Teachers and toy shops ask us for a building kit that shows how a liquid passes on a force.
We need a hydraulic tracked boom lift kit, a toy that the child builds and then works by hand, 50,000 a year.

1. For ages 8 and up, and to EN 71 toy safety. It is built without tools or glue from no more than 120 pieces.
2. No battery and no motor. The liquid is tap water. The child fills the toy, can top it up later, and can watch it work.
3. The basket carries a toy figure of 20 g on a base 20 mm across.
4. The basket's floor reaches at least 230 mm above the table, moves up and down by at least 60 mm, and can be set level within 5 degrees at every height.
5. The basket stays where it is left when the hand lets go. With the figure aboard the toy stands by itself in every position, whichever way the body is turned.
6. A finger needs no more than 5 N on any control. A thumb pushing with 45 N while the moving part is held must not break or burst anything.
7. The upper body turns round and round without end, and doesn't swing away while a control is worked.
8. It rolls on its tracks when pushed. The undercarriage is no more than 240 mm long and 130 mm wide.
9. No more than 400 g without water.
10. Cost ex works, boxed, below 5.50 US dollars, with the tooling paid off in three years.
11. The maker is a plastics and rubber moulding shop. It can't mould two materials into one piece, and it has no assembly labour, so the kit is packed as loose pieces.

The designer's answer:

**What a finger has to lift**

The loads are small. I allow 24 g for a lower boom, 15 g for an upper one and 16 g for the basket, plus the 20 g figure. The hard cases are the others: a thumb's 45 N against a blocked boom, and a basket that must stay put although nothing locks it. The whole toy weighs about 3 N, so friction has to be low enough for a finger and high enough to hold.

**A boom that folds back over the tracks**

The basket's floor lies 39 mm below its pivot, so the pivot must reach 269 mm. A single boom from a foot 97 mm up, rising to 56 degrees, would be (269 − 97) / sin 56° = 207 mm long. Lowered to 23 degrees, it would hold the basket's middle about 250 mm from the slew axis. With the body turned sideways that is 200 mm beyond the track's edge, and 36 g × 200 mm equals all that the 138 g base can balance on its own (138 g × 52 mm).

I fold the boom instead. The lower boom leans back from a foot 28.5 mm ahead of the slew axis, 153 mm along to the elbow. The upper boom comes forward again, 135 mm to the basket. The basket's middle is then never more than about 122 mm out, and its moment falls to 36 g × 70 mm.

Lower boom and elbow use the same cylinder, with 28.3 mm of stroke. Pinned 64 mm from the foot, it swings the lower boom from 23 to 56 degrees. At the elbow it gives 32 degrees. With the lower boom at 45 degrees and the upper at 38, the basket's pivot stands at 97 + 117 + 83 = 297 mm. A short cylinder on an 11 mm crank tilts the basket through 70 degrees, which covers every slope of the upper boom.

**Fat masters, thin slaves**

Each joint has its own closed circuit: lever, master cylinder, hose and slave cylinder. With equal bores the masters for the two booms would be as long as a long slave, 73 mm between its eyes when out, and the engine hood is only 66 mm long. I give the slaves a 10 mm bore and the masters 15 mm. The areas differ by 2.25, so 12.6 mm at the master gives 28.3 mm at the slave, and the master needs 51 mm.

The levers push the masters at a radius of 16.2 mm and are held 50 mm from the pivot. A finger's 4.3 N gives 13.3 N at the master's rod, and after seal drag about 3.7 N at the slave's. Against the loads:

- Lower boom: needs 44 N·mm, gets 3.7 N × 44 mm = 163.
- Elbow: needs 69 N·mm, gets 3.7 N × 48 mm = 178.
- Basket: needs 14 N·mm, gets 3.7 N × 8.9 mm = 33.

On the way back the water can only be sucked. Air pressure on 78.5 mm² gives at most 8 N, so the seals must run in silicone grease.

A thumb's 45 N does most with the master fully out, where its line passes only 13.9 mm from the lever's pivot: 45 × 50 / 13.9 = 162 N, or 9.2 bar. I size the circuits for 10 bar. The master's 1.2 mm wall then sees 1.0 MPa × 7.5 / 1.2 = 6.3 MPa and its 2.1 mm floor about 0.75 × 1.0 × (7.5 / 2.1)² = 9.6 MPa, against some 25 at which polypropylene yields. Pins on each lever run in slots of its cradle and stop it before a piston reaches the cap or the master's floor.

**Seals that also hold the pose**

A valve or a ratchet on each lever would hold the basket, but adds pieces and something to learn. I let the seals do it. Each is one EPDM stopper with two narrow lips, 0.3 mm over the bore a side. I estimate 1.5 N of drag for each, which felt at the master is 1.5 + 1.5 × 2.25 = 4.9 N. The heaviest link, the basket, pushes back with 14 / 8.9 × 2.25 = 3.5 N, so it stays. The margin is thin, and more squeeze would cost finger force. Since the maker can't mould rubber onto plastic, the seal is a separate piece that snaps over a button on the rod.

**Controls that turn with the body**

Levers on the undercarriage would need three hoses through the slew bearing, which would wind up. All three masters ride on the deck behind the boom, so no hose crosses the joint and it turns without end. A ring under the deck rests on the chassis pedestal, a 26 mm spigot centres it, and an acetal retainer snapped in from below keeps it down. The outer levers stand 30 mm off the middle and would swing the body with 2.7 N × 30 mm = 81 N·mm. Two spring arms on the retainer click in 72 teeth and hold an estimated 200 N·mm.

**Tracks in one piece**

Each track has 49 shoes. As separate links, the pair would be 98 pieces and, with the 99 others, break the limit of 120. Each is one EPDM belt, moulded 2 mm short in its loop so that it pulls taut over the wheels.

**Shells that close round their pivots**

Everything but the hose is moulded. Whether the moulds pay at 50,000 a year has yet to be costed, but colour in the resin saves painting. Booms, tower, levers and cradles are pairs of ABS halves, and walls of about 1.4 mm on booms and tower keep the mass down. A one-piece boom would be lighter on pieces, but a cylinder's eye could not be got onto an axle inside it. Halves close round the eyes, and pegs, hooks and barbed pins keep them shut without glue.

The standard hook is 1.05 mm thick and 5.5 mm long and bends 0.4 mm on its way in: 1.5 × 1.05 × 0.4 / 5.5² = 2.1% strain. Some handbooks allow ABS less than 2%, so the grade's own limit must be checked. Pins, rods, caps and the retainer slide or spring more, so they are acetal. Barrels are translucent polypropylene, so the child sees the red seals move.

The cost aim decides the cylinders. One size for each joint would mean more moulds. Instead there are three identical masters, two identical long slaves and a short one that shares their bore, seal and cap.

**Hoses and topping up**

Apart from the grease, the hose is the only bought part: polyurethane, 3.2 mm outside and 2 mm inside. It goes over a 2.8 mm barb, and a pressed collar with a 3.5 mm bore pinches it there. The masters' nipples stand free in an open well of the hood, where a circuit is topped up with the hood on.

**Order of building**

The track frames are closed first. Then the circuits are filled, with both cylinders loose in the hand and the nipples up to let the air out. Levers and cradles close round the masters, and the arm is closed from the basket bracket back to the tower. Chassis, frames and belts come next, then the deck with its retainer, into which controls and arm snap whole. Hood, handles, seat, cab and basket finish it.

**Check against the brief**

1. Pieces: met, 98 mouldings and 3 hoses of 120 allowed, without tools or glue. EN 71: to be tested; the hood's outer upper edges are rounded to 2 mm, and so are those round its raised middle, which would otherwise stand sharp near the levers, where the hand works. The edges of the lever slots are left square, and the test must show that they aren't sharp.
2. Hand power, tap water, visible seals: met. Topping up: the well gives access, but whether a child can draw the pressed collar off by hand is to be tested.
3. Figure: met; the way in past the rim and the bracket is about 25 × 50 mm.
4. Floor height: met, about 257 mm against 230. Travel: met, about 73 mm against 60 after play, which costs boom and elbow some 2 degrees each. Level: not shown. Filled exactly, it comes within about 2 degrees at the worst end, but one 50 mm³ drop too little costs the slave 50 / 78.5 = 0.6 mm, or 4 degrees more. The basket's circuit needs that much spare stroke, or a mark to fill to.
5. Holding the pose: to be tested, 4.9 N of estimated drag against 3.5 N. Standing: met by calculation, hands off. Beyond the track's edge the basket has 36 × 70 = 2,520 g·mm, against the base's 138 × 52 = 7,176. To tip it backward, the upper body would have to centre about 90 mm out, near the deck's rear edge.
6. Finger force: about (3.5 + 4.9) × 16.2 / 50 = 2.7 N, to be tested because it rests on the drag. That is close to the toy's weight, so the other hand must steady it; the buyer has still to be asked about that. Thumb push: sized for 10 bar, to be tested.
7. Endless turning: met. Holding against a lever: to be tested.
8. Undercarriage: met, 208 × 115 mm over grousers and hub caps, against 240 × 130. Rolling: to be tested.
9. Mass: met by estimate, 280 g budgeted and perhaps 320 g in the end, against 400.
10. Cost: not costed. Before release, moulds for 53 different pieces, spread over 150,000 kits, must be summed with material, moulding, hose, grease and box against 5.50 dollars. Shared cylinders, one hose size, unpainted resin and one-piece tracks serve it.
11. Maker's limits: met; each piece is one material and the child does all the assembly.

design.py (build123d, millimetres) builds the pieces and their assembly, and ends with product, the parts list, where each made piece names the folder of its shop programs. Its other words: bodies: what moves as one, the first standing still; joins: how the copies of a body hold; joints: a tree, each at 0 in the pose drawn; stops: copies that meet at the end of a range; loops: pins that close a linkage; couples: gears, screws, belts and cables; rolls: how it runs on the floor; cables: drawn only; order: each copy with the way it comes from, and how far; show: about six seconds of the product at work; along: threaded on before the wire is fixed; bends: pressed aside as the other moves; carries: the load of its use; yearly: how many are made in a year; spec: the ratings, loads, sizes and flows of such a product; drives: what moves each axis; tools: tool points with their payload. Part 1 of 3:

FILE: design.py
"""Hydraulic tracked boom lift kit: three hand levers work boom, elbow and basket through water-filled hoses."""

import math
from functools import cache

from build123d import *


# ---- Mouldings and their fits
WALL = 1.4
THIN = 1.1  # rims, ribs and small shells
DRAFT = 1.0
FIT_DRAFT = 0.6  # axles, bores and long posts
SHUT_OFF = 3.0  # openings where the halves of a mould meet
RELIEF = 0.4  # depth of panels and lines
LEAD = 0.3  # lead-in chamfers
PLAY = 0.2  # at each side of a fork, and under a barb
RUN = 0.3  # on a running diameter
TIGHT = 0.08  # interference of tabs in their slots and of round pegs in hexagonal holes
PEG, PEG_LEN, BOSS = 2.6, 3.0, 4.8
TAB, WIDE_TAB, TAB_LEN = 6.0, 10.0, 3.0
PIN, MAIN_PIN = 3.0, 4.0
SNAP_LEN, SNAP_W, SNAP_T, SNAP_HEAD = 5.5, 5.0, 1.05, 1.2  # the kit's snap hook, strained 2.1% on its way in
BARB, SNAP_GAP, RAIL_HEAD = 0.5, 0.1, 1.4  # its barb and gap to the slot; the head of a rail's peg
SNAP_WINDOW = 2.5  # under a barb, for the mould
SHOULDER, AXLE_STEP = 1.2, 0.4  # how much wider the post behind an axle is, and how much thinner its peg

# ---- Running gear (x along the tracks)
GAUGE = 85.0
AXLE_X, AXLE_Z = 81.0, 23.0
WHEEL_R, WHEEL_W, WHEEL_AXLE, WHEEL_RIBS = 20.0, 12.0, 4.0, 4
TEETH, TOOTH = 14, (2.2, 1.2, 1.6, 2.4)  # root, tip, height, width
ROLLER_R, ROLLER_AXLE = 6.5, 3.2
ROAD_X, ROAD_Z = (-44.5, -18.5, 7.5, 33.5), AXLE_Z - WHEEL_R + ROLLER_R
CARRIER_X, CARRIER_Z = (-28.5, 33.5), 38.5
TRACK_W, BAND, SHOES = 20.0, 1.5, 49  # one belt with its shoes moulded on
TRACK_STRETCH = 0.5  # the belt is moulded so much short of each end wheel, and pulls taut
SHOE, GROUSER = (7.3, 0.4), (1.5, 1.5)  # length and height over the band
GUIDE_LUG = (4.0, 1.0, 3.4)  # long, high, wide
SPROCKET_HOLE, EDGE_HOLE = (2.7, 3.2), (1.9, 2.8, 7.3)  # long, wide, from the middle
FRAME_GAP, FRAME_DEPTH = WHEEL_W + 0.6, 5.7
FRAME_X, FRAME_Z = (-57.0, 51.5, 66.0), (9.5, 32.0)  # the two flanges and the yoke's neck; the beam's bottom and top
DRIVE_H, YOKE_H = 12.0, 11.0  # half heights at the two ends
FRAME_BEAM = [
    (-AXLE_X, AXLE_Z - DRIVE_H), (FRAME_X[0], AXLE_Z - DRIVE_H), (FRAME_X[0], FRAME_Z[0]),
    (FRAME_X[1], FRAME_Z[0]), (FRAME_X[2], AXLE_Z - YOKE_H), (AXLE_X, AXLE_Z - YOKE_H),
    (AXLE_X, AXLE_Z + YOKE_H), (FRAME_X[2], AXLE_Z + YOKE_H), (FRAME_X[1], 2 * AXLE_Z - FRAME_Z[0]), (FRAME_X[1], FRAME_Z[1]),
    (FRAME_X[0], FRAME_Z[1]), (FRAME_X[0], AXLE_Z + DRIVE_H), (-AXLE_X, AXLE_Z + DRIVE_H),
]
DRIVE_R, IDLER_R, ROLLER_BOSS_R = 13.0, 11.5, 4.6  # the bosses pass 0.9 over the guide lugs
FLANGES, FLANGE_T = [(FRAME_X[0], 10.5, 40), (FRAME_X[1], 8.5, 38.5)], 1.8  # x, bottom, top
DRIVE_CAP = [(12.5, 1.0), (6.5, 2.0), (4.0, 3.0)]  # radius and height of each step
DRIVE_BOLTS, DRIVE_BOLT_R, DRIVE_BOLT = 18, 10.5, 1.5
IDLER_CAP, YOKE_BOLT, YOKE_BOLTS = 8.5, 3.0, [(x, AXLE_Z + z) for x in (57, 74) for z in (-8.5, 8.5)]
SPRING_X, SPRING_PITCH, SPRING_COILS, SPRING_R = 54.5, 2.7, 6, (2.7, 3.8)  # the mock tensioner; radius at root and crest
STEP_X, STEP_PLATE = (-30.5, 19.5), (16.0, 14.6, 0.3)  # two ribbed steps on each frame; their plate: long, high, proud
CARRIER_RIB, CARRIER_BOLTS = 3.6, (2.0, 4, 1.0)  # from the middle; radius of their circle, count, across
FRAME_SLOTS, FRAME_SLOT = [(x, AXLE_Z + z) for x in STEP_X for z in (-6, 6)], (5.5, 1.2)
FRAME_BAR, FRAME_HOOK = (1.8, 1.4), (6.2, 1.8, 1.0)  # bar behind each slot: room, thick; its hook: wide, root, barb
FRAME_LINES = [  # middle, length, width
    *((x + dx, AXLE_Z, 0.9, 8.5) for x in STEP_X for dx in (-6, -2, 2, 6)),
    *((-3, AXLE_Z + z, 18, 0.9) for z in (-3, 3)),
    *((x, 28, 15, 1.4) for x in (-47, 41.5)),
    (38, 20, 4, 4),
    (-18.5, 22, 3.5, 10),
]

# ---- Chassis and slew ring
CHASSIS_X, CHASSIS_Y, CHASSIS_Z = 36.0, GAUGE / 2 - FRAME_GAP / 2 - FRAME_DEPTH, (13.0, 32.0)
CHASSIS_PEG, CHASSIS_PEGS, CHASSIS_SNAP = 4.0, [(-24, 24), (24, 24)], (13.0, 19.0)
PEDESTAL_R, PEDESTAL_Z = 28.5, 53.0
SPIGOT, SLEW_BEARING, RETAINER = 26.0, 3.0, 32.0
SPIGOT_Z = PEDESTAL_Z - SLEW_BEARING - PLAY
HOOK_Y, HOOK_W, HOOK_BARB = 6.5, 7.0, 0.8  # the retainer's two snap hooks
# The slew's detent: two spring arms of the retainer click in a ring of teeth inside the pedestal, and hold about 0.2 N m
CLICKS, CLICK_R, CLICK_LAND, CLICK_Z = 72, (26.6, 27.1), 0.5, 47.0  # teeth: count, radius at tip and root, flat at the tip, lower end
CLICK_FLANK = 35.0  # ramps of teeth and noses: so shallow that the arm which runs nose first doesn't dig in
CLICK_ARM_R, CLICK_ARM_H, CLICK_ARM_ARC, CLICK_SPOKE = (24.3, 25.9), 3.0, 33.0, 26.0  # the last two in degrees
CLICK_PRELOAD = 0.3  # each nose is moulded so much further out than it sits
SLEW_KEY = 1.4  # two ribs in the deck's spigot turn the retainer

# ---- Upper body (x rearward along the deck, y to the driver's right)
DECK_X, DECK_Y, DECK_Z = (-42.0, 96.5), 53.0, (54.0, 60.0)
FLOOR = DECK_Z[1]
DECK_NOTCH = (4.0, 26.0)  # deep, wide
BUMPER_RIBS = [(DECK_X[0], y + dy) for y in (-37, 37) for dy in (-3.5, 0, 3.5)] + [(DECK_X[0] + DECK_NOTCH[0], 3 * k) for k in range(-2, 3)]
KEEL = (-37.5, -30.0, 9.5, 52.0)  # front, rear, half width, underside
DECK_RIBS_X, DECK_RIBS_Y = (46.0, 68.0), (-24.0, -7.0, 0.0, 7.0, 24.0)
DRAINS, DRAIN = [(57.0, y) for y in (-32.0, 32.0)], (18.0, 11.0)  # for water spilt under the hood
HOOD_X, HOOD_Y, HOOD_Z, HOOD_EDGE = (29.0, 95.0), 52.0, 87.0, 2.0
HOOD_TAIL = (78.0, 89.5)  # counterweight: front, top
HOOD_HUMP = (57.0, 68.0, 91.0, 42.5, 91.5)  # foot and head of the ramp, rear, half width, top
HOOD_PEGS = [(x, y) for x in (34.5, 88.5) for y in (-46.5, 46.5)]
HOOD_VENTS, HOOD_VENT = [(33 + 3 * k, 80) for k in range(9)], (1.2, 5, 15)  # width, height, lean
HOOD_LAMP = [(78.5, 68), (81.5, 68), (83.5, 83), (80.5, 83)]
HOOD_LINES = [(58, 66, 36, 0.9), (58, 63, 36, 0.9)]  # middle, length, width
HOOD_SNAP_Y = 44.0
HOSE_WELL, LEVER_SLOT = (51.0, 80.0), (64.0, 75.0)  # rear edge and width; front edge and sill
TAIL_W, TAIL_TABS, TAIL_VENTS = 76.0, (-15.0, 15.0), 15
HOOD_RAIL_X, HOOD_RAIL_Y, HOOD_RAIL_H = (40.0, 74.5), 47.0, 7.0
FRONT_RAIL_X, FRONT_RAIL_Y, FRONT_RAIL_H, FRONT_RAIL_BAR = -38.5, (16.5, 43.5), 22.0, 8.0
RAIL_BEND, RAIL_FOOT = 2.6, 3.8
RAIL_SLOT = PEG + BARB + 2 * SNAP_GAP  # lets a barbed leg spring inward
LOCKER_X, LOCKER_Y, LOCKER_Z = (-35.0, 0.0, 28.0), (19.0, 48.0), (66.0, 72.0)
LOCKER_PEGS, LOCKER_SNAP_X = [(-24, 33.5), (20, 33.5)], 0.0

# ---- Cab
CAB_Y, CAB_W, CAB_T = -34.5, 35.0, 2.0
CAB_FRONT_X, CAB_FACE_R, CAB_PILLAR = -39.5, 290.0, 3.5  # the face rises upright from the deck and curves back
CAB_FACE = (CAB_FRONT_X + CAB_FACE_R, FLOOR)
CAB_BACK = [(22, 121), (25, 92.5), (26, HOOD_Z), (HOOD_X[0] - PLAY, HOOD_Z), (HOOD_X[0] - PLAY, FLOOR)]
ROOF_CENTRE, ROOF_R, ROOF_H, ROOF_T, ROOF_TAIL = (-8.0, 33.0), 87.0, 4.0, 1.4, 5.5
ROOF_X, ROOF_OVER = (-37.0, 23.0), 0.9
ROOF_SNAPS, ROOF_SNAP_Z = (-16.0, 0.0), (119.0, 121.6)  # root and barb
WINDOW_R = 85.0  # the windows end on this arch, and at the front pillar
DOOR_WINDOW = [(-40, 68.5), (-40, 125), (-0.5, 125), (1, 81), (-9, 76)]
REAR_WINDOW = [(4, 125), (16, 125), (20, 92.5), (4.5, 84.5)]
BOOM_WINDOW = [(-40, 87), (-40, 125), (16, 125), (20, 92.5), (8, 90), (-5, 86), (-20, 75), (-27, 75), (-31, 87)]
DOOR_LINES = [(2.5, 88, 0.8, 56), (-34.5, 64, 2.5, 4.5), (-31.5, 64, 1.5, 4.5), (-27.7, 64, 4, 4.5)]
CAB_TABS, CAB_SNAP_X, PANEL_SNAP_Y = (-30.0, 9.0), -10.0, -9.0
SCREEN_W, SCREENS, SCREEN_BEAD = 27.5, [(62, 76), (78, 113.5)], 1.2  # a raised bead frames the lower one
VISOR_W, VISOR_Z, VISOR_LINES = 21.0, (115.0, 121.5), [(y, 118.5) for y in (-4.5, -1.5, 1.5, 4.5)]
CAB_WALL_X, CAB_WALL_Z = 23.0, 90.0
GRAB_D, GRAB_OFF, GRAB_Z, MIRROR = 1.8, 2.2, (63.5, 111.0), (5.0, 8.0)
GRAB_Y = CAB_Y - CAB_W / 2 + CAB_T + PLAY + GRAB_D / 2
SEAT_X, SEAT_W, SEAT_Z, SEAT_BACK = (-15.0, 9.0), 20.0, 76.0, (3.2, 105.0, 8.5)  # back: thickness, top, corner
ARMREST, JOYSTICK = (15.0, 3.4, 80.5), (1.8, 5.5)  # long, wide, top; across, high
SEAT_SEAM = 90.0  # the upper back stands on a step
SEAT_PEGS = [(-9, CAB_Y), (1.5, CAB_Y)]
STICK_X, STICK_PITCH, STICK_Z, STICK_GRIP, PEDAL = -30.0, 8.5, 87.0, (7.5, 3.5), (4.0, 11.0, 10.5)  # grip: wide, high; pedal: wide, high, from the middle

# ---- Booms (x along each boom from its pivot)
FOOT = (-28.5, 97.0)
TOWER_Y, TOWER_R, TOWER_FRONT_Z, TOWER_CHIN = 15.5, 9.5, 91.0, (69.0, 3.0)  # chin: where it begins, how far it falls back
TOWER_TAIL = (24.0, 80.0)
TOWER_PEGS, TOWER_TAB_X, TOWER_SNAPS, TOWER_BOSS = [(-30.5, 80), (-27, 66)], -12.0, (-31.0, 16.0), 2.0
LOWER_Y, LOWER_H, LOWER_BOX, LOWER_FORK = 12.0, 9.0, 145.0, 160.0  # half width, half depth, end of the box, end of the fork
LOWER_PEGS = [(20, 0), (100, 0), (136, 0)]
LOWER_PANELS = [
    [(13, 5.5), (50, 5.5), (39.5, -5.5), (13, -5.5)],
    [(63, 5.5), (139, 5.5), (130, -5.5), (107, -5.5), (105, -2.5), (91.5, -2.5), (88, -5.5), (52.5, -5.5)],
]
LOWER_FRONT_GAP, LOWER_REAR_GAP, GAP_Y = (57.0, 93.0), (40.0, 76.0), 8.0  # openings for the cylinders
HOSE_GUIDE = (37.0, 52.0, 6.0, 14.5)  # from, to, half width, top
ELBOW = (153.0, 12.0)
CHEEK, CHEEK_R, CHEEK_T = [(142.5, -8.5), (160.5, -8.5)], 5.0, 4.0
UPPER_Y, UPPER_H, UPPER_TAIL, WRIST = 10.0, 7.0, 13.0, (-135.0, 0.0)
UPPER_PEGS = [(-126.5, 1.4), (-76, 1.4), (-28, 1.4), (7.5, 1.4)]
UPPER_PANELS = [
    [(-128, -4.5), (-121, 5), (-87, 5), (-85.5, 3), (-72, 3), (-70.5, 5), (-54, 5), (-54, -0.5), (-60, -5), (-92, -5), (-96, -0.5), (-104, -0.5), (-108, -4.5)],
    [(-46, 5), (-7, 5), (-8, -5), (-41, -5), (-46, -2)],
]
LUG_R, LUG_Y, ELBOW_RING = 4.8, 10.0, 8.0
HOSE_CLIP = (-77.0, -67.0, -14.5, 5.0)  # from, to, underside, reach past the middle
EDGE = 0.8  # chamfers that show
PIN_HEAD, MAIN_PIN_HEAD = (9.5, 2.5, 3.5), (7.0, 1.0, 3.0)  # across, thick, flat
PIN_BUTTON = 3.6  # on the head of the boom's pin
PIN_BARB, PIN_TIP, PIN_LEGS = 0.35, 2.0, 4.5  # beyond the bore, long, length that springs

# ---- Basket (about its pivot)
BASKET_X, BASKET_Y, BASKET_Z = (-52.0, -15.5), 30.5, (-39.0, 1.5)
WINDOW_SILL, REAR_SILL, REAR_OPENING = -28.5, -6.0, 48.0
SIDE_WINDOWS, FRONT_WINDOWS = [(-8, 9), (8, 9)], [(-18.5, 12), (0, 7), (18.5, 12)]  # middle, width
GATE_RIBS, GATE_RIB = (-8.5, 8.5, 27.5), (1.2, 2.8)  # proud, wide
CORNER_IN, BASKET_FOOT = 3.2, (3.2, 1.2)  # across, high
RIM_Z, RIM_OVER, RIM_W = (-3.5, 6.5), 1.9, 7.5
RIM_WALL, RIM_SNAP_Z, RIM_BARB, RIM_SEAT_Y = 1.2, -1.0, 0.6, 26.5
RIM_SNAP_X, RIM_SNAP_W = 14.2, 2.6  # from the middle, on the corner pillars
GATE_Y, GATE_OUT, LATCH_W, LATCH_Z = -6.0, 3.0, 12.0, -16.0
BRACKET_Y, BRACKET_HUB, BRACKET_LIP, BRACKET_Z = UPPER_Y - WALL - PLAY, 3.8, 6.0, -19.5
BRACKET_SNAP_Z, BRACKET_PEG = -10.0, (-11.6, -11.5)

# ---- Hydraulics (z along each cylinder from its base eye)
BORE, MASTER_BORE, BARREL_WALL = 10.0, 15.0, 1.2
SHORT_STROKE, MASTER_STROKE = 12.6, 12.6
LONG_STROKE = MASTER_STROKE * (MASTER_BORE / BORE) ** 2
SPARE = 0.4  # a lever meets its stop while the pistons are so far from the caps and from the master's floor
SHORT_CLOSED, LONG_CLOSED, MASTER_CLOSED = 28.5, 44.5, 38.0  # eye to eye, with the piston on the floor
BASE_EYE, EYE_FLAT = (5.5, 6.0), 2.45  # across, wide; the flat that lets the collar pass
BORE_FLOOR, FLOOR_T = 4.7, {BORE: 1.7, MASTER_BORE: 2.1}
MASTER_WEB = 2.4  # between the master's floor and its trunnions
HOSE_D = 3.2  # polyurethane, 1/8 inch x 2 mm bore
NIPPLE_X, MASTER_NIPPLE = -5.1, 12.0  # the collar's seat: beside a slave's eye, and above a master's axis
NIPPLE, NIPPLE_BARB, NIPPLE_TIP = 2.4, 2.8, 2.1  # for hose of 2 mm bore
NIPPLE_BOSS, NIPPLE_CREST, NIPPLE_LEN = 1.8, 4.8, 6.4  # from the collar's seat
COLLAR = (3.5, 5.0, 6.0)  # bore, across, long; it pinches a quarter of the hose's wall on the barb
PORT = 1.0  # it opens in the corner of the bore
# The seal: 50 Shore A, greased. Its lips stand on rubber that is clear of the rod; they press with 12 N and drag about 1.5 N, which holds the pose
SEAL_FACE, SEAL_BUTTON, SEAL_GRIP, SEAL_WALL = 1.2, 1.2, 1.5, 1.3
SEAL_UNDERCUT, SQUEEZE, LIP_LAND = {BORE: 1.2, MASTER_BORE: 1.5}, 0.3, 0.3
PISTON_T, CONE = 1.0, 2.0
SEAL_LEN = SEAL_FACE + SEAL_BUTTON + SEAL_GRIP + SNAP_GAP
PISTON_LEN = SEAL_LEN + SNAP_GAP + PISTON_T
ROD_W, ROD_T, ROD_RIB, ROD_GUIDE = 6.6, 2.6, 1.4, 7.4  # a cross in section, which leaves the cap open to the air
ROD_NECK, MASTER_NECK = 4.6, 7.0  # from the eye to the end of the rib
CAP_WALL, CAP_SKIRT, CAP_EAR = 1.1, 5.2, (7.6, 1.9, 0.5)  # ear: long, width of each leg, root
CATCH, CATCH_RAMP = (5.4, 6.0, 0.6), 20.0  # below the mouth, wide, proud
CAP_WINDOW = (-CATCH[1] / 2 - PLAY, CATCH[1] / 2 + PLAY, -CATCH[0] - PLAY, -CAP_EAR[2])
BOOM_BASE, BOOM_CRANK = (19.0, 76.0), (63.5, -3.0)
ELBOW_BASE, ELBOW_CRANK = (83.5, 16.0), (-52.0, -7.5)
BASKET_BASE, BASKET_CRANK = (-100.0, -7.5), (-5.2, -9.7)
LEVER_PIVOT, LEVER_CRANK, LEVER_LEN, LEVER_Y = (80.0, 64.0), (-2.5, 16.0), 46.6, 5.5
LEVER_HUB = 3.2
LEVER_SHAPE = [(-LEVER_HUB, LEVER_HUB, 0), (-6.2, 3.4, 12), (-6.2, 3.6, 22), (-4.6, 4.6, 32), (-4.4, 3.7, 39), (-3.0, 3.0, LEVER_LEN)]  # front, rear, height
LEVER_PEGS, LEVER_FORK = [(0, 32)], (15.0, 2.8)  # fork: long, thickness of its plates
HANDLE_SNAP = (SNAP_LEN - PLAY, 3.6)  # long, wide
HANDLE = (6.8, 20.0, 6.5)  # deep, wide, high
LEVER_PLACES = {"basket": -30.0, "elbow": 0.0, "boom": 30.0}
MASTER_BASE, CRADLE_Y, CRADLE_SOLE = (35.5, 69.5), 12.4, 2.0
CRADLE_X, CRADLE_NOSE = (31.2, 68.0, 91.3), 74.0  # front, the step in to the lever, rear; height at the front
QUADRANT_R, QUADRANT_T = 21.5, 1.6  # the wall with the slot that stops the lever
BASKET_OVERRUN = RUN  # at each end of the basket's slot, to take up the play of its master's trunnions and eye
CRADLE_PEG, CRADLE_SNAPS, CRADLE_SNAP_W = (35.0, 63.0), (38.0, 86.0), 6.0
CRADLE_TAB_X = {"basket": 62.0, **dict.fromkeys(("elbow", "boom"), 57.0)}  # the basket's cradle fits only its own place

# Newtons at a master's rod after the drag of both seals: from 4.3 N on its lever, and from 10 N. Drawn back, it sucks with 13 N at most.
ROD_FORCE, STROKE_SECONDS = (8.4, 26.0), 1.5
THUMB, PROOF_BAR = 45.0, 10.0  # a thumb's hardest push on a lever raises 9 bar if the link is blocked
PAYLOAD = 0.02  # a figure of 20 g rides in the basket

# ---- Pose
SLEW, BOOM_RISE, JIB_RISE = 65.0, 44.0, 7.5


# ---------------------------------------------------------------- features


def side(y):
    """The plane y to the left of the middle; its normal points outward."""
    return Plane.XZ.offset(y)


def level(z):
    return Plane.XY.offset(z)


def slope(depth, angle=DRAFT):
    return depth * math.tan(math.radians(angle))


def outward(angle):
    return Vector(math.cos(angle), math.sin(angle))


def drafted(part, amount, mode=Mode.ADD, angle=DRAFT, both=False):
    """Extrudes the open sketches; their sides lean in by the draft angle."""
    solids = []
    for face, plane in zip(part.pending_faces, part.pending_face_planes):
        for way in (1, -1) if both else (1,):
            along = plane.z_dir * amount * way
            prism = Solid.extrude(face, along)
            sides = [f for f in prism.faces() if abs(f.normal_at().dot(plane.z_dir)) < 0.5]
            solids.append(prism.draft(sides, Plane(plane.origin, z_dir=along), angle))
    part.pending_faces, part.pending_face_planes = [], []
    add(solids, mode=mode)


def turned(plane, spots, profile, mode=Mode.ADD):
    """Revolves a profile of (diameter, height) about the plane's normal at each spot."""
    points = [(0, 0, profile[0][1]), *((d / 2, 0, h) for d, h in profile), (0, 0, profile[-1][1])]
    solid = Solid.revolve(Face(Wire.make_polygon(points)), 360, Axis.Z)
    add([solid.moved(plane.location * Pos(*spot)) for spot in spots], mode=mode)


def post(d, start, end, angle=FIT_DRAFT):
    """Profile that is d across at start and widens toward end."""
    return [(d, start), (d + 2 * slope(abs(end - start), angle), end)]


def tip(at, way=-1, d=PEG, length=PEG_LEN):
    """Profile of a chamfered peg that stands on the height at."""
    return [(d - 2 * LEAD, at + way * length), (d, at + way * (length - LEAD)), (d, at)]


def pegs(plane, spots, root):
    """Posts from the wall at root to the plane, each with a peg beyond it."""
    turned(plane, spots, tip(0) + post(PEG, 0, root)[1:])


def peg_holes(plane, spots, start, end, d=PEG):
    """Hexagonal holes with a lead-in; the flats grip a round peg of diameter d and yield without splitting the boss."""
    across, way = d - TIGHT, math.copysign(1, end - start)
    corners = [outward(k * math.tau / 6) * across / math.sqrt(3) + (0, 0, start) for k in range(6)]
    hole = Solid.extrude(Face(Wire.make_polygon(corners)), (0, 0, end - start))
    add([hole.moved(plane.location * Pos(*spot)) for spot in spots], mode=Mode.SUBTRACT)
    turned(plane, spots, [(across + 2 * LEAD, start), (across - PLAY, start + way * (LEAD + PLAY / 2))], Mode.SUBTRACT)


def cored(plane, spots, start, end, d=PEG):
    """Cores a boss out beyond its peg hole."""
    wide = d - TIGHT - PLAY
    turned(plane, spots, [(wide, start), (wide - 2 * slope(abs(end - start), FIT_DRAFT), end)], Mode.SUBTRACT)


def sockets(plane, spots, root, d=PEG):
    """Cored bosses from the wall at root to the plane, for pegs of diameter d."""
    turned(plane, spots, post(d + BOSS - PEG, 0, root))
    peg_holes(plane, spots, 0, min(PEG_LEN, root), d)
    if root > PEG_LEN:
        cored(plane, spots, PEG_LEN, root, d)


def axle(spot, width, root, d=PIN):
    """On a left half: a post, an axle for an eye of that width, and a peg for the right half."""
    end = width / 2 + PLAY
    peg = tip(-end, d=d - AXLE_STEP, length=min(PEG_LEN, root - end))
    turned(side(0), [spot], peg + [(d - 2 * slope(2 * end, FIT_DRAFT), -end), (d, end)] + post(d + SHOULDER, end, root))


def axle_socket(spot, width, root, d=PIN):
    end = width / 2 + PLAY
    sockets(side(end), [spot], root - end, d - AXLE_STEP)


def bearing(spot, d, start, root, outside, far=False):
    """A boss from the wall at root in to start, bored for a pin of diameter d; the far one has a square edge for the pin's barbs."""
    hole = d + RUN
    turned(side(0), [spot], post(hole + 2 * THIN, start, root))
    if far:
        bore = [(hole + 2 * LEAD, start), *post(hole, root, start + LEAD)[::-1], (hole, outside)]
    else:
        bore = [*post(hole, root, start)[::-1], (hole, outside - LEAD), (hole + 2 * LEAD, outside)]
    turned(side(0), [spot], bore, Mode.SUBTRACT)


def facing(origin, along, barb):
    """The place of a snap hook: z runs along it from its root, y points the way of its barb."""
    return Plane(origin, x_dir=Vector(barb).cross(Vector(along)), z_dir=along).location


def into_deck(x, y, barb):
    return facing((x, y, FLOOR), (0, 0, -1), (*barb, 0))


def taper(sections):
    """A solid through rectangles of (half width, from y, to y, z)."""
    return Solid.make_loft([Wire.make_polygon([(-x, a, z), (x, a, z), (x, b, z), (-x, b, z)]) for x, a, b, z in sections], ruled=True)


def hooks(places, length=SNAP_LEN, width=SNAP_W, root=SNAP_T, barb=BARB, draft=0.0):
    """Snap hooks with a ramp and a square catch; those that stand along the mould's pull take a draft and narrow toward the tip."""
    lean, end = slope(length, draft), length + SNAP_HEAD
    section = [(-root, 0), (0, 0), (lean, length), (barb, length), (barb, length + PLAY), (lean, end), (lean - min(root, THIN), end)]
    hook = Solid.extrude(Face(Wire.make_polygon([(-width / 2, y, z) for y, z in section])), (width, 0, 0))
    if draft:
        hook &= taper([(width / 2 - slope(z, SHUT_OFF), -2 * root, 2 * root, z) for z in (0, end)])
    add([hook.moved(place) for place in places])


def hook_windows(places, width=SNAP_W):
    """Openings in the wall that the hooks stand on, through which the mould forms their barbs."""
    add([taper([(width / 2, 0, SNAP_WINDOW, z) for z in (-WALL, 0)]).moved(place) for place in places], mode=Mode.SUBTRACT)


def hook_slots(places, depth, width=SNAP_W):
    """Slots with a lead-in, in which the hooks have room to spring back."""
    rings = [(LEAD, 0), (0, LEAD), (slope(depth - LEAD, FIT_DRAFT), depth)]
    slot = taper([(width / 2 + SNAP_GAP + grow, -SNAP_T - BARB - PLAY - grow, SNAP_GAP + grow, z) for grow, z in rings])
    add([slot.moved(place) for place in places], mode=Mode.SUBTRACT)


def barb_room(length, width):
    """The pocket over a slot in which a hook's head lies."""
    return taper([(width / 2 + SNAP_GAP + grow, -SNAP_T - BARB - PLAY - grow, BARB + PLAY + grow, length - PLAY + z) for grow, z in ((SNAP_GAP, 0), (PLAY, 3 * SNAP_HEAD))])


def tabs(plane, spots, thickness=WALL, width=TAB, turn=0):
    """Flat tabs with cut corners that point down from each spot, or turned by that angle."""
    half = width / 2
    points = [(-half, LEAD), (-half, LEAD - TAB_LEN), (LEAD - half, -TAB_LEN), (half - LEAD, -TAB_LEN), (half, LEAD - TAB_LEN), (half, LEAD)]
    tab = Solid.extrude(Face(Wire.make_polygon(points)), (0, 0, thickness))
    add([tab.moved(plane.location * Pos(*spot) * Rot(0, 0, turn)) for spot in spots])


def slots(plane, spots, length, width, depth):
    """Tight slots with a lead-in for tabs, sunk against the plane's normal."""
    rings = [(LEAD, 0), (0, -LEAD), (0, -depth)]
    wires = [Wire.make_rect(length - TIGHT + 2 * grow, width - TIGHT + 2 * grow, Plane.XY.offset(z)) for grow, z in rings]
    slot = Solid.make_loft(wires, ruled=True)
    add([slot.moved(plane.location * Pos(*spot)) for spot in spots], mode=Mode.SUBTRACT)


def span(x0, x1, y0, y1, radius=0.0, mode=Mode.ADD):
    """A rectangle between those bounds, in the open sketch."""
    with Locations(((x0 + x1) / 2, (y0 + y1) / 2)):
        RectangleRounded(x1 - x0, y1 - y0, radius, mode=mode) if radius else Rectangle(x1 - x0, y1 - y0, mode=mode)


def sector(inner, outer, start, end):
    """A part of a ring about the origin, between two angles, in the open sketch."""
    arcs = [Edge.make_three_point_arc(*(outward(math.radians(a)) * r for a in (start, (start + end) / 2, end))) for r in (inner, outer)]
    add(Face(Wire([*arcs, *(Edge.make_line(arcs[0] @ k, arcs[1] @ k) for k in (0, 1))])))


def discs(spots, radius, mode=Mode.ADD):
    with Locations(*spots):
        Circle(radius, mode=mode)


def patches(lines):
    """Rectangles (x, y, length, width) in the open sketch."""
    for x, y, length, width in lines:
        with Locations((x, y)):
            Rectangle(length, width)


# ---------------------------------------------------------------- running gear

WHEEL_SPOTS = [(-AXLE_X, AXLE_Z), (AXLE_X, AXLE_Z)]
ROAD_SPOTS = [(x, ROAD_Z) for x in ROAD_X]
CARRIER_SPOTS = [(x, CARRIER_Z) for x in CARRIER_X]
ROLLER_SPOTS = ROAD_SPOTS + CARRIER_SPOTS
# The inner frame's hooks: four cross the gap and catch the outer frame's bars, two go back into the chassis.
FRAME_HOOK_LEN = 2 * (FRAME_DEPTH - WALL) + FRAME_GAP - FRAME_BAR[0] + PLAY
FRAME_HOOKS = [
    facing((x, WALL - FRAME_DEPTH, z - way * (FRAME_SLOT[1] / 2 + SNAP_GAP + slope(FRAME_HOOK_LEN, FIT_DRAFT))), (0, 1, 0), (0, 0, way))
    for x, z in FRAME_SLOTS for way in [math.copysign(1, z - AXLE_Z)]
]
CHASSIS_HOOKS = [facing((way * CHASSIS_SNAP[0], -FRAME_DEPTH, CHASSIS_SNAP[1]), (0, -1, 0), (way, 0, 0)) for way in (-1, 1)]
CHASSIS_SLOTS = [facing((way * CHASSIS_SNAP[0], hand * CHASSIS_Y, CHASSIS_SNAP[1]), (0, -hand, 0), (way, 0, 0)) for way in (-1, 1) for hand in (-1, 1)]
RETAINER_HOOK_LEN = FLOOR - SPIGOT_Z + PLAY
RETAINER_HOOKS = [facing((0, way * HOOK_Y, 0), (0, 0, 1), (0, way, 0)) for way in (-1, 1)]


def track_line(grow):
    """The belt's line round wheels and carrier rollers, grow outside them, before it is stretched on."""
    ends = [((way * (AXLE_X - TRACK_STRETCH), AXLE_Z), WHEEL_R) for way in (-1, 1)]
    rounds = [(Vector(spot), r + grow) for spot, r in (*ends, (CARRIER_SPOTS[1], ROLLER_R), (CARRIER_SPOTS[0], ROLLER_R))]
    pairs = list(zip(rounds, rounds[1:] + rounds[:1]))
    normals = [math.atan2((b - a).Y, (b - a).X) - math.acos((ra - rb) / (b - a).length) for (a, ra), (b, rb) in pairs]
    edges = []
    for ((a, ra), (b, rb)), leave, after in zip(pairs, normals, normals[1:] + normals[:1]):
        wrap = (after - leave) % math.tau
        edges.append(Edge.make_line(a + outward(leave) * ra, b + outward(leave) * rb))
        edges.append(Edge.make_three_point_arc(*(b + outward(leave + wrap * k / 2) * rb for k in range(3))))
    return Wire(edges)


def track_places(phase):
    """A place on the middle of the band for each shoe (phase 0.5) or joint (0); its y points inward."""
    line = track_line(BAND / 2)
    steps = [(k + phase) / SHOES for k in range(SHOES)]
    return [Location(line @ s, math.degrees(math.atan2((line % s).Y, (line % s).X))) for s in steps]


def wheel_phase(x):
    """The turn that puts a tooth of the wheel at x into the track's outermost hole."""
    hole = max((place.position for place in track_places(0)), key=lambda p: p.X * x)
    return -math.degrees(math.atan2(hole.Y - AXLE_Z, hole.X - x))


def make_track():
    length, height, width = GUIDE_LUG
    with BuildPart() as shoe:
        with BuildSketch():
            Rectangle(SHOE[0], BAND / 2 + SHOE[1], align=(Align.CENTER, Align.MAX))
            Rectangle(GROUSER[0], BAND / 2 + GROUSER[1], align=(Align.CENTER, Align.MAX))
            with GridLocations(SHOE[0] - GROUSER[0], 0, 2, 1):
                Rectangle(GROUSER[0], BAND / 2 + GROUSER[1] - LEAD, align=(Align.CENTER, Align.MAX))
        extrude(amount=TRACK_W / 2, both=True)
        with BuildSketch(level(-TRACK_W / 2), level(TRACK_W / 2 - width)):
            Trapezoid(length, BAND / 2 + height, 70, align=(Align.CENTER, Align.MIN))
        extrude(amount=width)
    with BuildPart() as holes:
        Box(SPROCKET_HOLE[0], 4 * BAND, SPROCKET_HOLE[1])
        with Locations((0, 0, -EDGE_HOLE[2]), (0, 0, EDGE_HOLE[2])):
            Box(EDGE_HOLE[0], 4 * BAND, EDGE_HOLE[1])
    with BuildPart() as part:
        with BuildSketch(side(0)):
            add(Face(track_line(BAND), [track_line(0)]))
        extrude(amount=TRACK_W / 2, both=True)
        add([shoe.part.moved(side(0).location * place) for place in track_places(0.5)])
        add([holes.part.moved(side(0).location * place) for place in track_places(0)], mode=Mode.SUBTRACT)
    return part.part


def spool(radius, bore, wall):
    """Rim, middle web and hub about y, drafted from the middle."""
    half, lean = WHEEL_W / 2, slope(WHEEL_W / 2)
    hole = (bore + RUN) / 2
    hub, lip = hole + wall, hole + slope(half, FIT_DRAFT)
    section = [(hole, 0), (lip, half - LEAD), (lip + LEAD, half), (hub, half), (hub + lean, wall / 2),
        (radius - wall - 2 * lean, wall / 2), (radius - wall - lean, half), (radius - lean, half), (radius, 0)]
    with BuildPart() as part:
        with BuildSketch():
            Polygon(*section, *[(r, -y) for r, y in section[-2:0:-1]], align=None)
        revolve(axis=Axis.Y)
    return part.part


def make_wheel():
    root, crest, height, width = TOOTH
    with BuildPart() as part:
        add(spool(WHEEL_R, WHEEL_AXLE, THIN))
        with BuildSketch(side(0)):
            with PolarLocations(0, WHEEL_RIBS):
                span(WHEEL_AXLE / 2 + THIN / 2, WHEEL_R - THIN / 2, -WALL / 2, WALL / 2)
        drafted(part, WHEEL_W / 2 - LEAD, both=True)
        with BuildSketch(side(0)):
            with PolarLocations(WHEEL_R, TEETH):
                Polygon((-0.5, -root / 2), (0, -root / 2), (height, -crest / 2), (height, crest / 2), (0, root / 2), (-0.5, root / 2), align=None)
        extrude(amount=width / 2, both=True)
    return part.part


def make_roller():
    with BuildPart() as part:
        add(spool(ROLLER_R, ROLLER_AXLE, THIN))
    return part.part


@cache
def frame_shell(dressed):
    """The tray of a track frame; its rim lies on y = 0. The outer one is dressed with the mock tensioner."""
    with BuildPart() as part:
        for inset, depth, mode in ((0, FRAME_DEPTH, Mode.ADD), (THIN, FRAME_DEPTH - WALL, Mode.SUBTRACT)):
            with BuildSketch(side(0)):
                Polygon(*FRAME_BEAM, align=None)
                if inset:
                    offset(amount=-inset)
                discs(WHEEL_SPOTS[:1], DRIVE_R - inset)
                discs(WHEEL_SPOTS[1:], IDLER_R - inset)
                discs(ROAD_SPOTS, ROLLER_BOSS_R - inset)
                for x in CARRIER_X:
                    with Locations((x, (CARRIER_Z + AXLE_Z) / 2)):
                        SlotCenterToCenter(CARRIER_Z - AXLE_Z, 2 * (ROLLER_BOSS_R - inset), rotation=90)
            drafted(part, depth, mode)
            if dressed and not inset:
                coils = [(2 * SPRING_R[k], SPRING_X + SPRING_PITCH * (n + f)) for n in range(SPRING_COILS) for k, f in ((0, 0.1), (1, 0.35), (1, 0.65), (0, 0.9))]
                rod = [(SPRING_R[0] + WALL, x) for x in (FLANGES[1][0], SPRING_X, SPRING_X + SPRING_PITCH * SPRING_COILS, AXLE_X - IDLER_CAP / 3)]
                turned(Plane.YZ, [(WALL - RELIEF - FRAME_DEPTH, AXLE_Z)], rod[:2] + coils + rod[2:])
        with BuildSketch(side(0)):
            for x, bottom, top in FLANGES:
                span(x - FLANGE_T / 2, x + FLANGE_T / 2, bottom, top)
        drafted(part, FRAME_DEPTH + EDGE * dressed)
    return part.part


def frame_slots():
    """The slots in the outer frame, each as deep as the bar behind it."""
    with BuildPart() as part:
        with BuildSketch(side(FRAME_DEPTH + STEP_PLATE[2])):
            patches([(*spot, *FRAME_SLOT) for spot in FRAME_SLOTS])
        extrude(amount=-STEP_PLATE[2] - WALL - FRAME_BAR[0])
    return part.part


@cache
def make_outer_frame_left():
    face, root = side(FRAME_DEPTH), FRAME_DEPTH - WALL
    steps = [(r, foot, top) for (r, top), (_, foot) in zip(DRIVE_CAP, [(0, 0), *DRIVE_CAP])]
    with BuildPart() as part:
        add(frame_shell(True))
        turned(face, WHEEL_SPOTS[:1], [(2 * r - less, h) for r, foot, top in steps for less, h in ((0, foot), (EDGE, top))])
        turned(face, WHEEL_SPOTS[:1], [(DRIVE_CAP[2][0], DRIVE_CAP[2][1] - RELIEF), (DRIVE_CAP[2][0] + 1, DRIVE_CAP[2][1])], Mode.SUBTRACT)
        turned(side(root), WHEEL_SPOTS[:1], [(2 * (r - WALL) - less, h) for r, foot, top in steps[:2] for less, h in ((0, foot), (EDGE, top))], Mode.SUBTRACT)
        with BuildSketch(face.offset(DRIVE_CAP[0][1])):
            with Locations(WHEEL_SPOTS[0]):
                with PolarLocations(DRIVE_BOLT_R, DRIVE_BOLTS):
                    RegularPolygon(DRIVE_BOLT / 2, 6)
                with PolarLocations(0, DRIVE_BOLTS, start_angle=180 / DRIVE_BOLTS):
                    span(DRIVE_CAP[1][0] - 0.6, DRIVE_BOLT_R - 1.4, -0.4, 0.4)
        extrude(amount=RELIEF)
        turned(face, WHEEL_SPOTS[1:], [(IDLER_CAP + 1.5, 0), (IDLER_CAP + 1.2, RELIEF), (IDLER_CAP, RELIEF), (IDLER_CAP - 1, 1.5)])
        turned(face, YOKE_BOLTS, [(YOKE_BOLT, 0), (YOKE_BOLT - 0.8, EDGE)])
        turned(face, ROAD_SPOTS, [(2 * ROLLER_BOSS_R - RELIEF, 0), (2 * ROLLER_BOSS_R - EDGE, RELIEF), (BOSS + EDGE, RELIEF), (BOSS, 1.5)])
        turned(face, ROAD_SPOTS, [(PEG - RELIEF, -RELIEF), (PEG, 1.5)], Mode.SUBTRACT)
        with BuildSketch(face):
            for x in CARRIER_X:
                for dx in (-CARRIER_RIB, CARRIER_RIB):
                    span(x + dx - THIN / 2, x + dx + THIN / 2, FRAME_Z[1] - RELIEF, CARRIER_Z + 1)
            with Locations(*CARRIER_SPOTS):
                with PolarLocations(*CARRIER_BOLTS[:2], start_angle=45):
                    Circle(CARRIER_BOLTS[2] / 2)
        extrude(amount=EDGE)
        with BuildSketch(face):
            patches([(x, AXLE_Z, *STEP_PLATE[:2]) for x in STEP_X])
        extrude(amount=STEP_PLATE[2])
        with BuildSketch(face):
            patches(FRAME_LINES)
        extrude(amount=RELIEF, both=True, mode=Mode.SUBTRACT)
        with BuildSketch(side(root)):
            patches([(*spot, FRAME_SLOT[0] + 2 * THIN, FRAME_SLOT[1]) for spot in FRAME_SLOTS])
        extrude(amount=-sum(FRAME_BAR))
        add(frame_slots(), mode=Mode.SUBTRACT)
        for spots, d, wall in ((WHEEL_SPOTS[:1], WHEEL_AXLE, root + DRIVE_CAP[1][1]), (WHEEL_SPOTS[1:], WHEEL_AXLE, root), (ROLLER_SPOTS, ROLLER_AXLE, root)):
            turned(side(0), spots, tip(-FRAME_GAP) + post(d - 2 * slope(FRAME_GAP, FIT_DRAFT), -FRAME_GAP, wall))
    return part.part


def make_outer_frame_right():
    with BuildPart() as part:
        add(mirror_of(make_outer_frame_left()))
    return part.part


@cache
def make_inner_frame_right():
    with BuildPart() as part:
        add(frame_shell(False))
        sockets(side(0), WHEEL_SPOTS + ROLLER_SPOTS, FRAME_DEPTH - WALL)
        turned(side(0), CHASSIS_PEGS, tip(FRAME_DEPTH, 1, CHASSIS_PEG))
        hook_windows(FRAME_HOOKS, FRAME_HOOK[0])
        hooks(FRAME_HOOKS, FRAME_HOOK_LEN, *FRAME_HOOK, draft=FIT_DRAFT)
        hook_windows(CHASSIS_HOOKS)
        hooks(CHASSIS_HOOKS, draft=FIT_DRAFT)
    return part.part


def make_inner_frame_left():
    with BuildPart() as part:
        add(mirror_of(make_inner_frame_right()))
    return part.part


def mirror_of(shape):
    return shape.mirror(Plane.XZ)


def chassis_room():
    with BuildPart() as part:
        with BuildSketch(level(CHASSIS_Z[0])):
            RectangleRounded(2 * (CHASSIS_X - WALL), 2 * (CHASSIS_Y - WALL), 1)
        drafted(part, CHASSIS_Z[1] - WALL - CHASSIS_Z[0], angle=FIT_DRAFT)
    return part.part


def click_ring():
    (crest, root), roof, pitch = CLICK_R, PEDESTAL_Z - WALL, math.tau / CLICKS
    lean, land = slope(roof - CLICK_Z, FIT_DRAFT), CLICK_LAND / 2 / crest
    gap = pitch / 2 - land - (root - crest) / slope(root, CLICK_FLANK)
    corners = [outward(math.radians(SLEW + 90) + k * pitch + turn) * r for k in range(CLICKS)
        for turn, r in ((-gap, root), (gap, root), (pitch / 2 - land, crest), (pitch / 2 + land, crest))]
    rings = [Wire.make_polygon([corner * grow + (0, 0, z) for corner in corners]) for grow, z in ((1, roof), (1 + lean / root, CLICK_Z))]
    with BuildPart() as part:
        turned(Plane.XY, [(0, 0)], [(2 * PEDESTAL_R - WALL, CLICK_Z), (2 * PEDESTAL_R - WALL, roof)])
        add(Solid.make_loft(rings, ruled=True), mode=Mode.SUBTRACT)
        turned(Plane.XY, [(0, 0)], [(2 * root, CLICK_Z), (2 * crest - PLAY, CLICK_Z + WALL)], Mode.SUBTRACT)
    return part.part


def make_chassis():
    bottom, top = CHASSIS_Z
    ledge = CHASSIS_SNAP[1] - SNAP_W / 2 - RELIEF
    roof, hole = PEDESTAL_Z - WALL, SPIGOT + RUN + 2 * slope(SLEW_BEARING + PLAY, FIT_DRAFT)
    with BuildPart() as part:
        with BuildSketch(side(0)):
            with Locations((0, bottom)):
                Trapezoid(2 * CHASSIS_X, top - bottom, 90 - DRAFT, align=(Align.CENTER, Align.MIN))
        extrude(amount=CHASSIS_Y, both=True)
        turned(Plane.XY, [(0, 0)], [(2 * PEDESTAL_R + 2 * slope(PEDESTAL_Z - top), top), (2 * PEDESTAL_R, PEDESTAL_Z - EDGE), (2 * PEDESTAL_R - 2 * EDGE, PEDESTAL_Z)])
        add(chassis_room(), mode=Mode.SUBTRACT)
        turned(Plane.XY, [(0, 0)], post(2 * (PEDESTAL_R - WALL), roof, top - WALL, DRAFT), Mode.SUBTRACT)
        add(click_ring())
        turned(Plane.XY, [(0, 0)], post(RETAINER, PEDESTAL_Z - SLEW_BEARING, roof))  # the bearing's collar backs the retainer's whole flange
        turned(Plane.XY, [(0, 0)], [(hole, PEDESTAL_Z - SLEW_BEARING), (hole, PEDESTAL_Z - EDGE), (hole + EDGE, PEDESTAL_Z)], Mode.SUBTRACT)
        with BuildSketch(level(ledge)):  # ribs that the frames' hooks catch behind
            patches([(x * (CHASSIS_SNAP[0] + PLAY + THIN / 2), y * (CHASSIS_Y - (SNAP_LEN - PLAY + THIN) / 2), THIN, SNAP_LEN - PLAY - THIN) for x in (-1, 1) for y in (-1, 1)])
        drafted(part, top - WALL - ledge, angle=-FIT_DRAFT)
        hook_slots(CHASSIS_SLOTS, WALL + RELIEF)
        for way in (-1, 1):
            peg_holes(Plane((0, way * CHASSIS_Y, 0), (-way, 0, 0), (0, way, 0)), CHASSIS_PEGS, 0, -WALL - RELIEF, CHASSIS_PEG)
    return part.part


def make_slew_retainer():
    """A flange under the slew bearing with the detent's two arms, a keyed pilot in the deck's spigot, and two hooks that snap over the deck."""
    plug, (inner, outer) = SPIGOT - 2 * WALL, CLICK_ARM_R
    point, land = CLICK_R[1] + CLICK_PRELOAD, CLICK_LAND / 2
    foot = land + (point - outer) / slope(1, CLICK_FLANK)
    with BuildPart() as part:
        with BuildSketch(level(-WALL)):
            sector(inner, outer, 90 - math.degrees((foot + RELIEF) / outer), 90 + CLICK_ARM_ARC + CLICK_SPOKE)
            mirror(about=Plane.XZ)
        extrude(amount=CLICK_ARM_H)
        with BuildSketch(level(-WALL)):
            Polygon((-foot, outer - RELIEF), (foot, outer - RELIEF), (foot, outer), (land, point), (-land, point), (-foot, outer), align=None)
            mirror(about=Plane.XZ)
        extrude(amount=CLICK_ARM_H)
        with BuildSketch(level(-WALL)):
            sector(RETAINER / 2 - 1, inner + 1, 90 + CLICK_ARM_ARC, 90 + CLICK_ARM_ARC + CLICK_SPOKE)
            mirror(about=Plane.XZ)
        extrude(amount=WALL)
        turned(Plane.XY, [(0, 0)], [(RETAINER, -WALL), (RETAINER, 0)] + tip(0, 1, plug)[::-1])
        turned(Plane.XY, [(0, 0)], post(plug - 2 * WALL, 0, PEG_LEN, DRAFT), Mode.SUBTRACT)
        with BuildSketch():
            Rectangle(SPIGOT, SLEW_KEY + PLAY)
        drafted(part, PEG_LEN, Mode.SUBTRACT, -DRAFT)
        hook_windows(RETAINER_HOOKS, HOOK_W)
        hooks(RETAINER_HOOKS, RETAINER_HOOK_LEN, HOOK_W, WALL, HOOK_BARB, FIT_DRAFT)
    return part.part


# ---------------------------------------------------------------- upper body

CAB_TAB_Y = CAB_W / 2 - CAB_T + WALL / 2
TAIL_X = HOOD_X[1] - WALL - 1
# Length and width of each kind of slot in the deck, and where they lie.
DECK_SLOTS = {
    (TAB, WALL): [(x, CAB_Y + way * CAB_TAB_Y) for x in CAB_TABS for way in (-1, 1)],
    (WIDE_TAB, WALL): [(TOWER_TAB_X, way * (TOWER_Y - WALL / 2)) for way in (-1, 1)]
    + [(CRADLE_TAB_X[name], y + way * (CRADLE_Y - WALL / 2)) for name, y in LEVER_PLACES.items() for way in (-1, 1)],
    (WALL, TAB): [(x + WALL / 2, CAB_Y) for x in (CAB_FRONT_X, STICK_X, CAB_WALL_X)] + [(TAIL_X + WALL / 2, y) for y in TAIL_TABS],
    (PEG, RAIL_SLOT): [(FRONT_RAIL_X, y + way * BARB / 2) for y, way in zip(FRONT_RAIL_Y, (1, -1))],
}
DECK_HOLES = HOOD_PEGS + LOCKER_PEGS + SEAT_PEGS


def tower_hooks(way):
    return [into_deck(x, way * (TOWER_Y - WALL + SNAP_T), (0, way)) for x in TOWER_SNAPS]


def cradle_hooks(way, y=0.0):
    return [into_deck(x, y + way * (CRADLE_Y - WALL + SNAP_T), (0, way)) for x in CRADLE_SNAPS]


def cab_side_hooks(way, y=0.0):
    return [into_deck(CAB_SNAP_X, y + way * (CAB_W / 2 - CAB_T), (0, -way))]


def seat_hooks(y=0.0):
    return [into_deck(x, y, (way, 0)) for x, way in zip(SEAT_X, (-1, 1))]


def panel_hooks(x, way, y=0.0):
    """For a panel across the cab whose front face lies at x; the hook is flush with the face opposite its barb."""
    return [into_deck(x + (SNAP_T if way > 0 else WALL - SNAP_T), y + PANEL_SNAP_Y, (way, 0))]


HOOD_HOOKS = [into_deck(x, hand * HOOD_SNAP_Y, (way, 0)) for x, way in zip(HOOD_X, (-1, 1)) for hand in (-1, 1)]
LOCKER_HOOKS = [into_deck(LOCKER_SNAP_X, y, (0, way)) for y, way in zip(LOCKER_Y, (-1, 1))]
DECK_HOOKS = [
    *HOOD_HOOKS, *LOCKER_HOOKS, *seat_hooks(CAB_Y),
    *(place for way in (-1, 1) for place in tower_hooks(way) + cab_side_hooks(way, CAB_Y)),
    *(place for x, way in ((CAB_FRONT_X, 1), (STICK_X, -1), (CAB_WALL_X, 1)) for place in panel_hooks(x, way, CAB_Y)),
]
CRADLE_HOOKS = [place for way in (-1, 1) for y in LEVER_PLACES.values() for place in cradle_hooks(way, y)]

def make_deck():
    bottom, under = DECK_Z[0], FLOOR - WALL
    plug = SPIGOT - 2 * WALL + PLAY
    with BuildPart() as part:
        for inset, top, mode in ((0, FLOOR, Mode.ADD), (WALL, under, Mode.SUBTRACT)):
            with BuildSketch(level(bottom)):
                span(DECK_X[0] + inset, DECK_X[1] - inset, inset - DECK_Y, DECK_Y - inset, 2.4 - inset)
                with Locations((DECK_X[0], 0)):
                    Rectangle(2 * (DECK_NOTCH[0] + inset), DECK_NOTCH[1] + 2 * inset, mode=Mode.SUBTRACT)
            drafted(part, top - bottom, mode)
        with BuildSketch(level(bottom)):
            patches([(*spot, 1.4, 1.6) for spot in BUMPER_RIBS])
        drafted(part, FLOOR - bottom - RELIEF)
        with BuildSketch(level(under)):
            patches([(x, 0, THIN, 2 * DECK_Y - WALL) for x in DECK_RIBS_X])
            for y in DECK_RIBS_Y:
                span(0, DECK_X[1] - WALL / 2, y - THIN / 2, y + THIN / 2)
            Circle(PEDESTAL_R - WALL, mode=Mode.SUBTRACT)
        drafted(part, bottom - under)
        with BuildSketch(level(under)):
            span(*KEEL[:2], -KEEL[2], KEEL[2])
        drafted(part, KEEL[3] - under)
        with BuildSketch(level(KEEL[3])):
            span(KEEL[0] + WALL, KEEL[1] - WALL, WALL - KEEL[2], KEEL[2] - WALL)
        drafted(part, under - KEEL[3], Mode.SUBTRACT)
        ring = 2 * (PEDESTAL_R - EDGE)
        turned(Plane.XY, [(0, 0)], post(ring, PEDESTAL_Z, under, DRAFT))
        turned(Plane.XY, [(0, 0)], post(ring - 2 * WALL - 2 * slope(under - PEDESTAL_Z), under, PEDESTAL_Z, DRAFT), Mode.SUBTRACT)
        turned(Plane.XY, [(0, 0)], [(SPIGOT - 2 * LEAD, SPIGOT_Z)] + post(SPIGOT, SPIGOT_Z + LEAD, under))
        turned(Plane.XY, [(0, 0)], [(plug + 2 * LEAD, SPIGOT_Z), (plug, SPIGOT_Z + LEAD), (plug, SPIGOT_Z + PEG_LEN),
            (plug - 2 * slope(under - SPIGOT_Z - PEG_LEN, FIT_DRAFT), under)], Mode.SUBTRACT)
        with BuildSketch(level(SPIGOT_Z + LEAD)):
            with PolarLocations(0, 2):
                span(plug / 2 - WALL - PLAY, plug / 2 + RELIEF, -SLEW_KEY / 2, SLEW_KEY / 2)
        drafted(part, under - SPIGOT_Z - LEAD, angle=-FIT_DRAFT)
        with BuildSketch(level(FLOOR)):
            with PolarLocations(0, 2):
                span(-HOOK_W / 2 - PLAY, HOOK_W / 2 + PLAY, HOOK_Y - THIN - HOOK_BARB - PLAY, HOOK_Y + PLAY)
        extrude(amount=-WALL, mode=Mode.SUBTRACT)
        with BuildSketch(level(under)):
            with Locations(*DRAINS):
                RectangleRounded(*DRAIN, 3)
        extrude(amount=WALL, mode=Mode.SUBTRACT)
        with BuildSketch(level(under)):
            patches([(*spot, length + 2 * THIN, width + 2 * THIN) for (length, width), spots in DECK_SLOTS.items() for spot in spots])
            discs(DECK_HOLES, BOSS / 2)
        extrude(amount=WALL - TAB_LEN)
        for size, spots in DECK_SLOTS.items():
            slots(level(FLOOR), spots, *size, TAB_LEN)
        peg_holes(level(FLOOR), DECK_HOLES, 0, -PEG_LEN)
        for places, width in ((DECK_HOOKS[:2] + DECK_HOOKS[4:], SNAP_W), (CRADLE_HOOKS, CRADLE_SNAP_W)):
            ledge = taper([(width / 2, 0, THIN + PLAY, WALL / 2), (width / 2 - SNAP_GAP, 0, THIN + SNAP_GAP, SNAP_LEN - PLAY)])
            add([ledge.moved(place) for place in places])
        hook_slots(DECK_HOOKS, SNAP_LEN - PLAY)
        hook_slots(CRADLE_HOOKS, SNAP_LEN - PLAY, CRADLE_SNAP_W)
        with BuildSketch(level(FLOOR - SNAP_LEN + PLAY)):  # the hood's rear hooks catch in notches of the skirt
            patches([(DECK_X[1], way * HOOD_SNAP_Y, 4 * WALL, SNAP_W + 2 * RELIEF) for way in (-1, 1)])
        extrude(amount=-SNAP_LEN, mode=Mode.SUBTRACT)
    return part.part


@cache
def hood_form(inset):
    """The hood as one solid, or with an inset the room inside it."""
    foot, head, rear, half, crown = HOOD_HUMP
    with BuildPart() as part:
        for front, top in ((HOOD_X[0], HOOD_Z), HOOD_TAIL):
            with BuildPart(mode=Mode.PRIVATE) as block:
                with BuildSketch(level(FLOOR)):
                    span(front + inset, HOOD_X[1] - inset, inset - HOOD_Y, HOOD_Y - inset, 2.6 - inset)
                drafted(block, top - inset - FLOOR)
                if not inset:
                    fillet(block.faces().sort_by(Axis.Z)[-1].edges(), HOOD_EDGE)
            add(block.part)
        with BuildPart(mode=Mode.PRIVATE) as hump:
            with BuildSketch(level(HOOD_Z - inset)):
                span(foot + inset / 4, rear + 1.5 - inset, inset - half - 1.5, half + 1.5 - inset)
            with BuildSketch(level(crown - inset)):
                span(head + inset / 4, rear - inset, inset - half, half - inset)
            loft(ruled=True)
            if not inset:
                fillet(hump.edges().sort_by(Axis.Z)[4:], HOOD_EDGE)  # all but the four round its foot
        add(hump.part)
    return part.part


def tail_opening():
    """The gap in the hood's rear wall that lets it drop past the levers."""
    with BuildPart() as part:
        with BuildSketch(level(FLOOR)):
            patches([(HOOD_X[1], 0, 8, TAIL_W + 2 * (PLAY + slope(LEVER_SLOT[1] - FLOOR, SHUT_OFF)))])
        drafted(part, LEVER_SLOT[1] - FLOOR, angle=SHUT_OFF)
    return part.part


def hood_openings():
    """The well in which the masters' nipples stand free, open at the front so that the hood goes on past the hoses, and a slot for each lever."""
    with BuildPart() as part:
        with BuildSketch(level(FLOOR)):
            span(HOOD_X[0] - 5, HOSE_WELL[0], -HOSE_WELL[1] / 2, HOSE_WELL[1] / 2, 3)
        drafted(part, HOOD_HUMP[4] - FLOOR, angle=-SHUT_OFF)
        with BuildSketch(level(LEVER_SLOT[1])):
            for y in LEVER_PLACES.values():
                span(LEVER_SLOT[0], HOOD_X[1] + 5, y - LEVER_Y - PLAY, y + LEVER_Y + PLAY, 1)
        drafted(part, HOOD_HUMP[4] - LEVER_SLOT[1], angle=-SHUT_OFF)
    return part.part


def make_hood():
    with BuildPart() as part:
        add(hood_form(0))
        add(hood_form(WALL), mode=Mode.SUBTRACT)
        add(tail_opening(), mode=Mode.SUBTRACT)
        add(hood_openings(), mode=Mode.SUBTRACT)
        pegs(level(FLOOR), HOOD_PEGS[:2], HOOD_Z - WALL - FLOOR)
        pegs(level(FLOOR), HOOD_PEGS[2:], HOOD_TAIL[1] - WALL - FLOOR)
        with BuildSketch(level(HOOD_Z - WALL)):
            patches([(x, way * (HOOD_RAIL_Y + EDGE), RAIL_SLOT + 2 * WALL, BOSS + 2 * EDGE) for x in HOOD_RAIL_X for way in (-1, 1)])
        extrude(amount=WALL - PEG_LEN)
        slots(level(HOOD_Z), [(x + way * BARB / 2, hand * HOOD_RAIL_Y) for x, way in zip(HOOD_RAIL_X, (1, -1)) for hand in (-1, 1)], RAIL_SLOT, PEG, PEG_LEN)
        hooks(HOOD_HOOKS, draft=FIT_DRAFT)
        for way in (1, -1):
            with BuildSketch(Plane((0, -way * HOOD_Y, FLOOR), (1, 0, 0), (0, -1, way * slope(1)))):
                with Locations((0, -FLOOR)):
                    with Locations(*HOOD_VENTS):
                        Rectangle(*HOOD_VENT[:2], rotation=HOOD_VENT[2])
                    Polygon(*HOOD_LAMP, align=None)
                    patches(HOOD_LINES)
            extrude(amount=RELIEF, both=True, mode=Mode.SUBTRACT)
    return part.part


def make_tail_panel():
    with BuildPart() as part:
        with BuildSketch(Plane.YZ):
            span(-TAIL_W / 2, TAIL_W / 2, FLOOR, LEVER_SLOT[1] - PLAY)
            with Locations((0, (FLOOR + LEVER_SLOT[1]) / 2)):
                with GridLocations(4.5, 0, TAIL_VENTS, 1):
                    SlotOverall(8, 2, rotation=90, mode=Mode.SUBTRACT)
        extrude(amount=WALL)
        tabs(Plane.YZ, [(y, FLOOR) for y in TAIL_TABS])
    return part.part


def handrail(width, height, bar=None):
    """A hoop in the plane y = 0, with a foot and a barbed peg under each leg."""
    half, catch = width / 2, -PEG_LEN - PLAY
    with BuildPart() as part:
        with BuildLine(Plane.XZ) as hoop:
            FilletPolyline((-half, 0), (-half, height), (half, height), (half, 0), radius=RAIL_BEND)
        with BuildSketch():
            discs([(-half, 0)], PEG / 2 - 0.1)
        sweep(path=hoop.line)
        turned(Plane.XY, [(-half, 0), (half, 0)], tip(0, length=RAIL_HEAD - catch) + [(RAIL_FOOT, 0), (RAIL_FOOT, RELIEF), (PEG - RELIEF, THIN)])
        with BuildSketch(side(0)):
            barb = [(0, catch), (PEG / 2 + BARB, catch), (PEG / 2 + BARB, catch - PLAY), (PEG / 2 - RELIEF, catch - RAIL_HEAD), (0, catch - RAIL_HEAD)]
            for way in (-1, 1):
                Polygon(*[(way * (half + x), z) for x, z in barb], align=None)
        extrude(amount=WALL / 2, both=True)
        if bar:
            turned(Plane.YZ, [(0, bar)], [(2, -half), (2, half)])
    return part.part


def make_hood_rail():
    with BuildPart() as part:
        add(handrail(HOOD_RAIL_X[1] - HOOD_RAIL_X[0], HOOD_RAIL_H))
    return part.part


def make_front_rail():
    with BuildPart() as part:
        add(handrail(FRONT_RAIL_Y[1] - FRONT_RAIL_Y[0], FRONT_RAIL_H, FRONT_RAIL_BAR))
    return part.part


def make_locker():
    with BuildPart() as part:
        for inset, mode in ((0, Mode.ADD), (THIN, Mode.SUBTRACT)):
            for front, top in zip(LOCKER_X, LOCKER_Z):
                with BuildSketch(level(FLOOR)):
                    span(front + inset, LOCKER_X[2] - inset, LOCKER_Y[0] + inset, LOCKER_Y[1] - inset, 3 - inset)
                drafted(part, top - inset - FLOOR, mode)
        for spot, top in zip(LOCKER_PEGS, LOCKER_Z):
            pegs(level(FLOOR), [spot], top - THIN - FLOOR)
        hooks(LOCKER_HOOKS, draft=FIT_DRAFT)
    return part.part
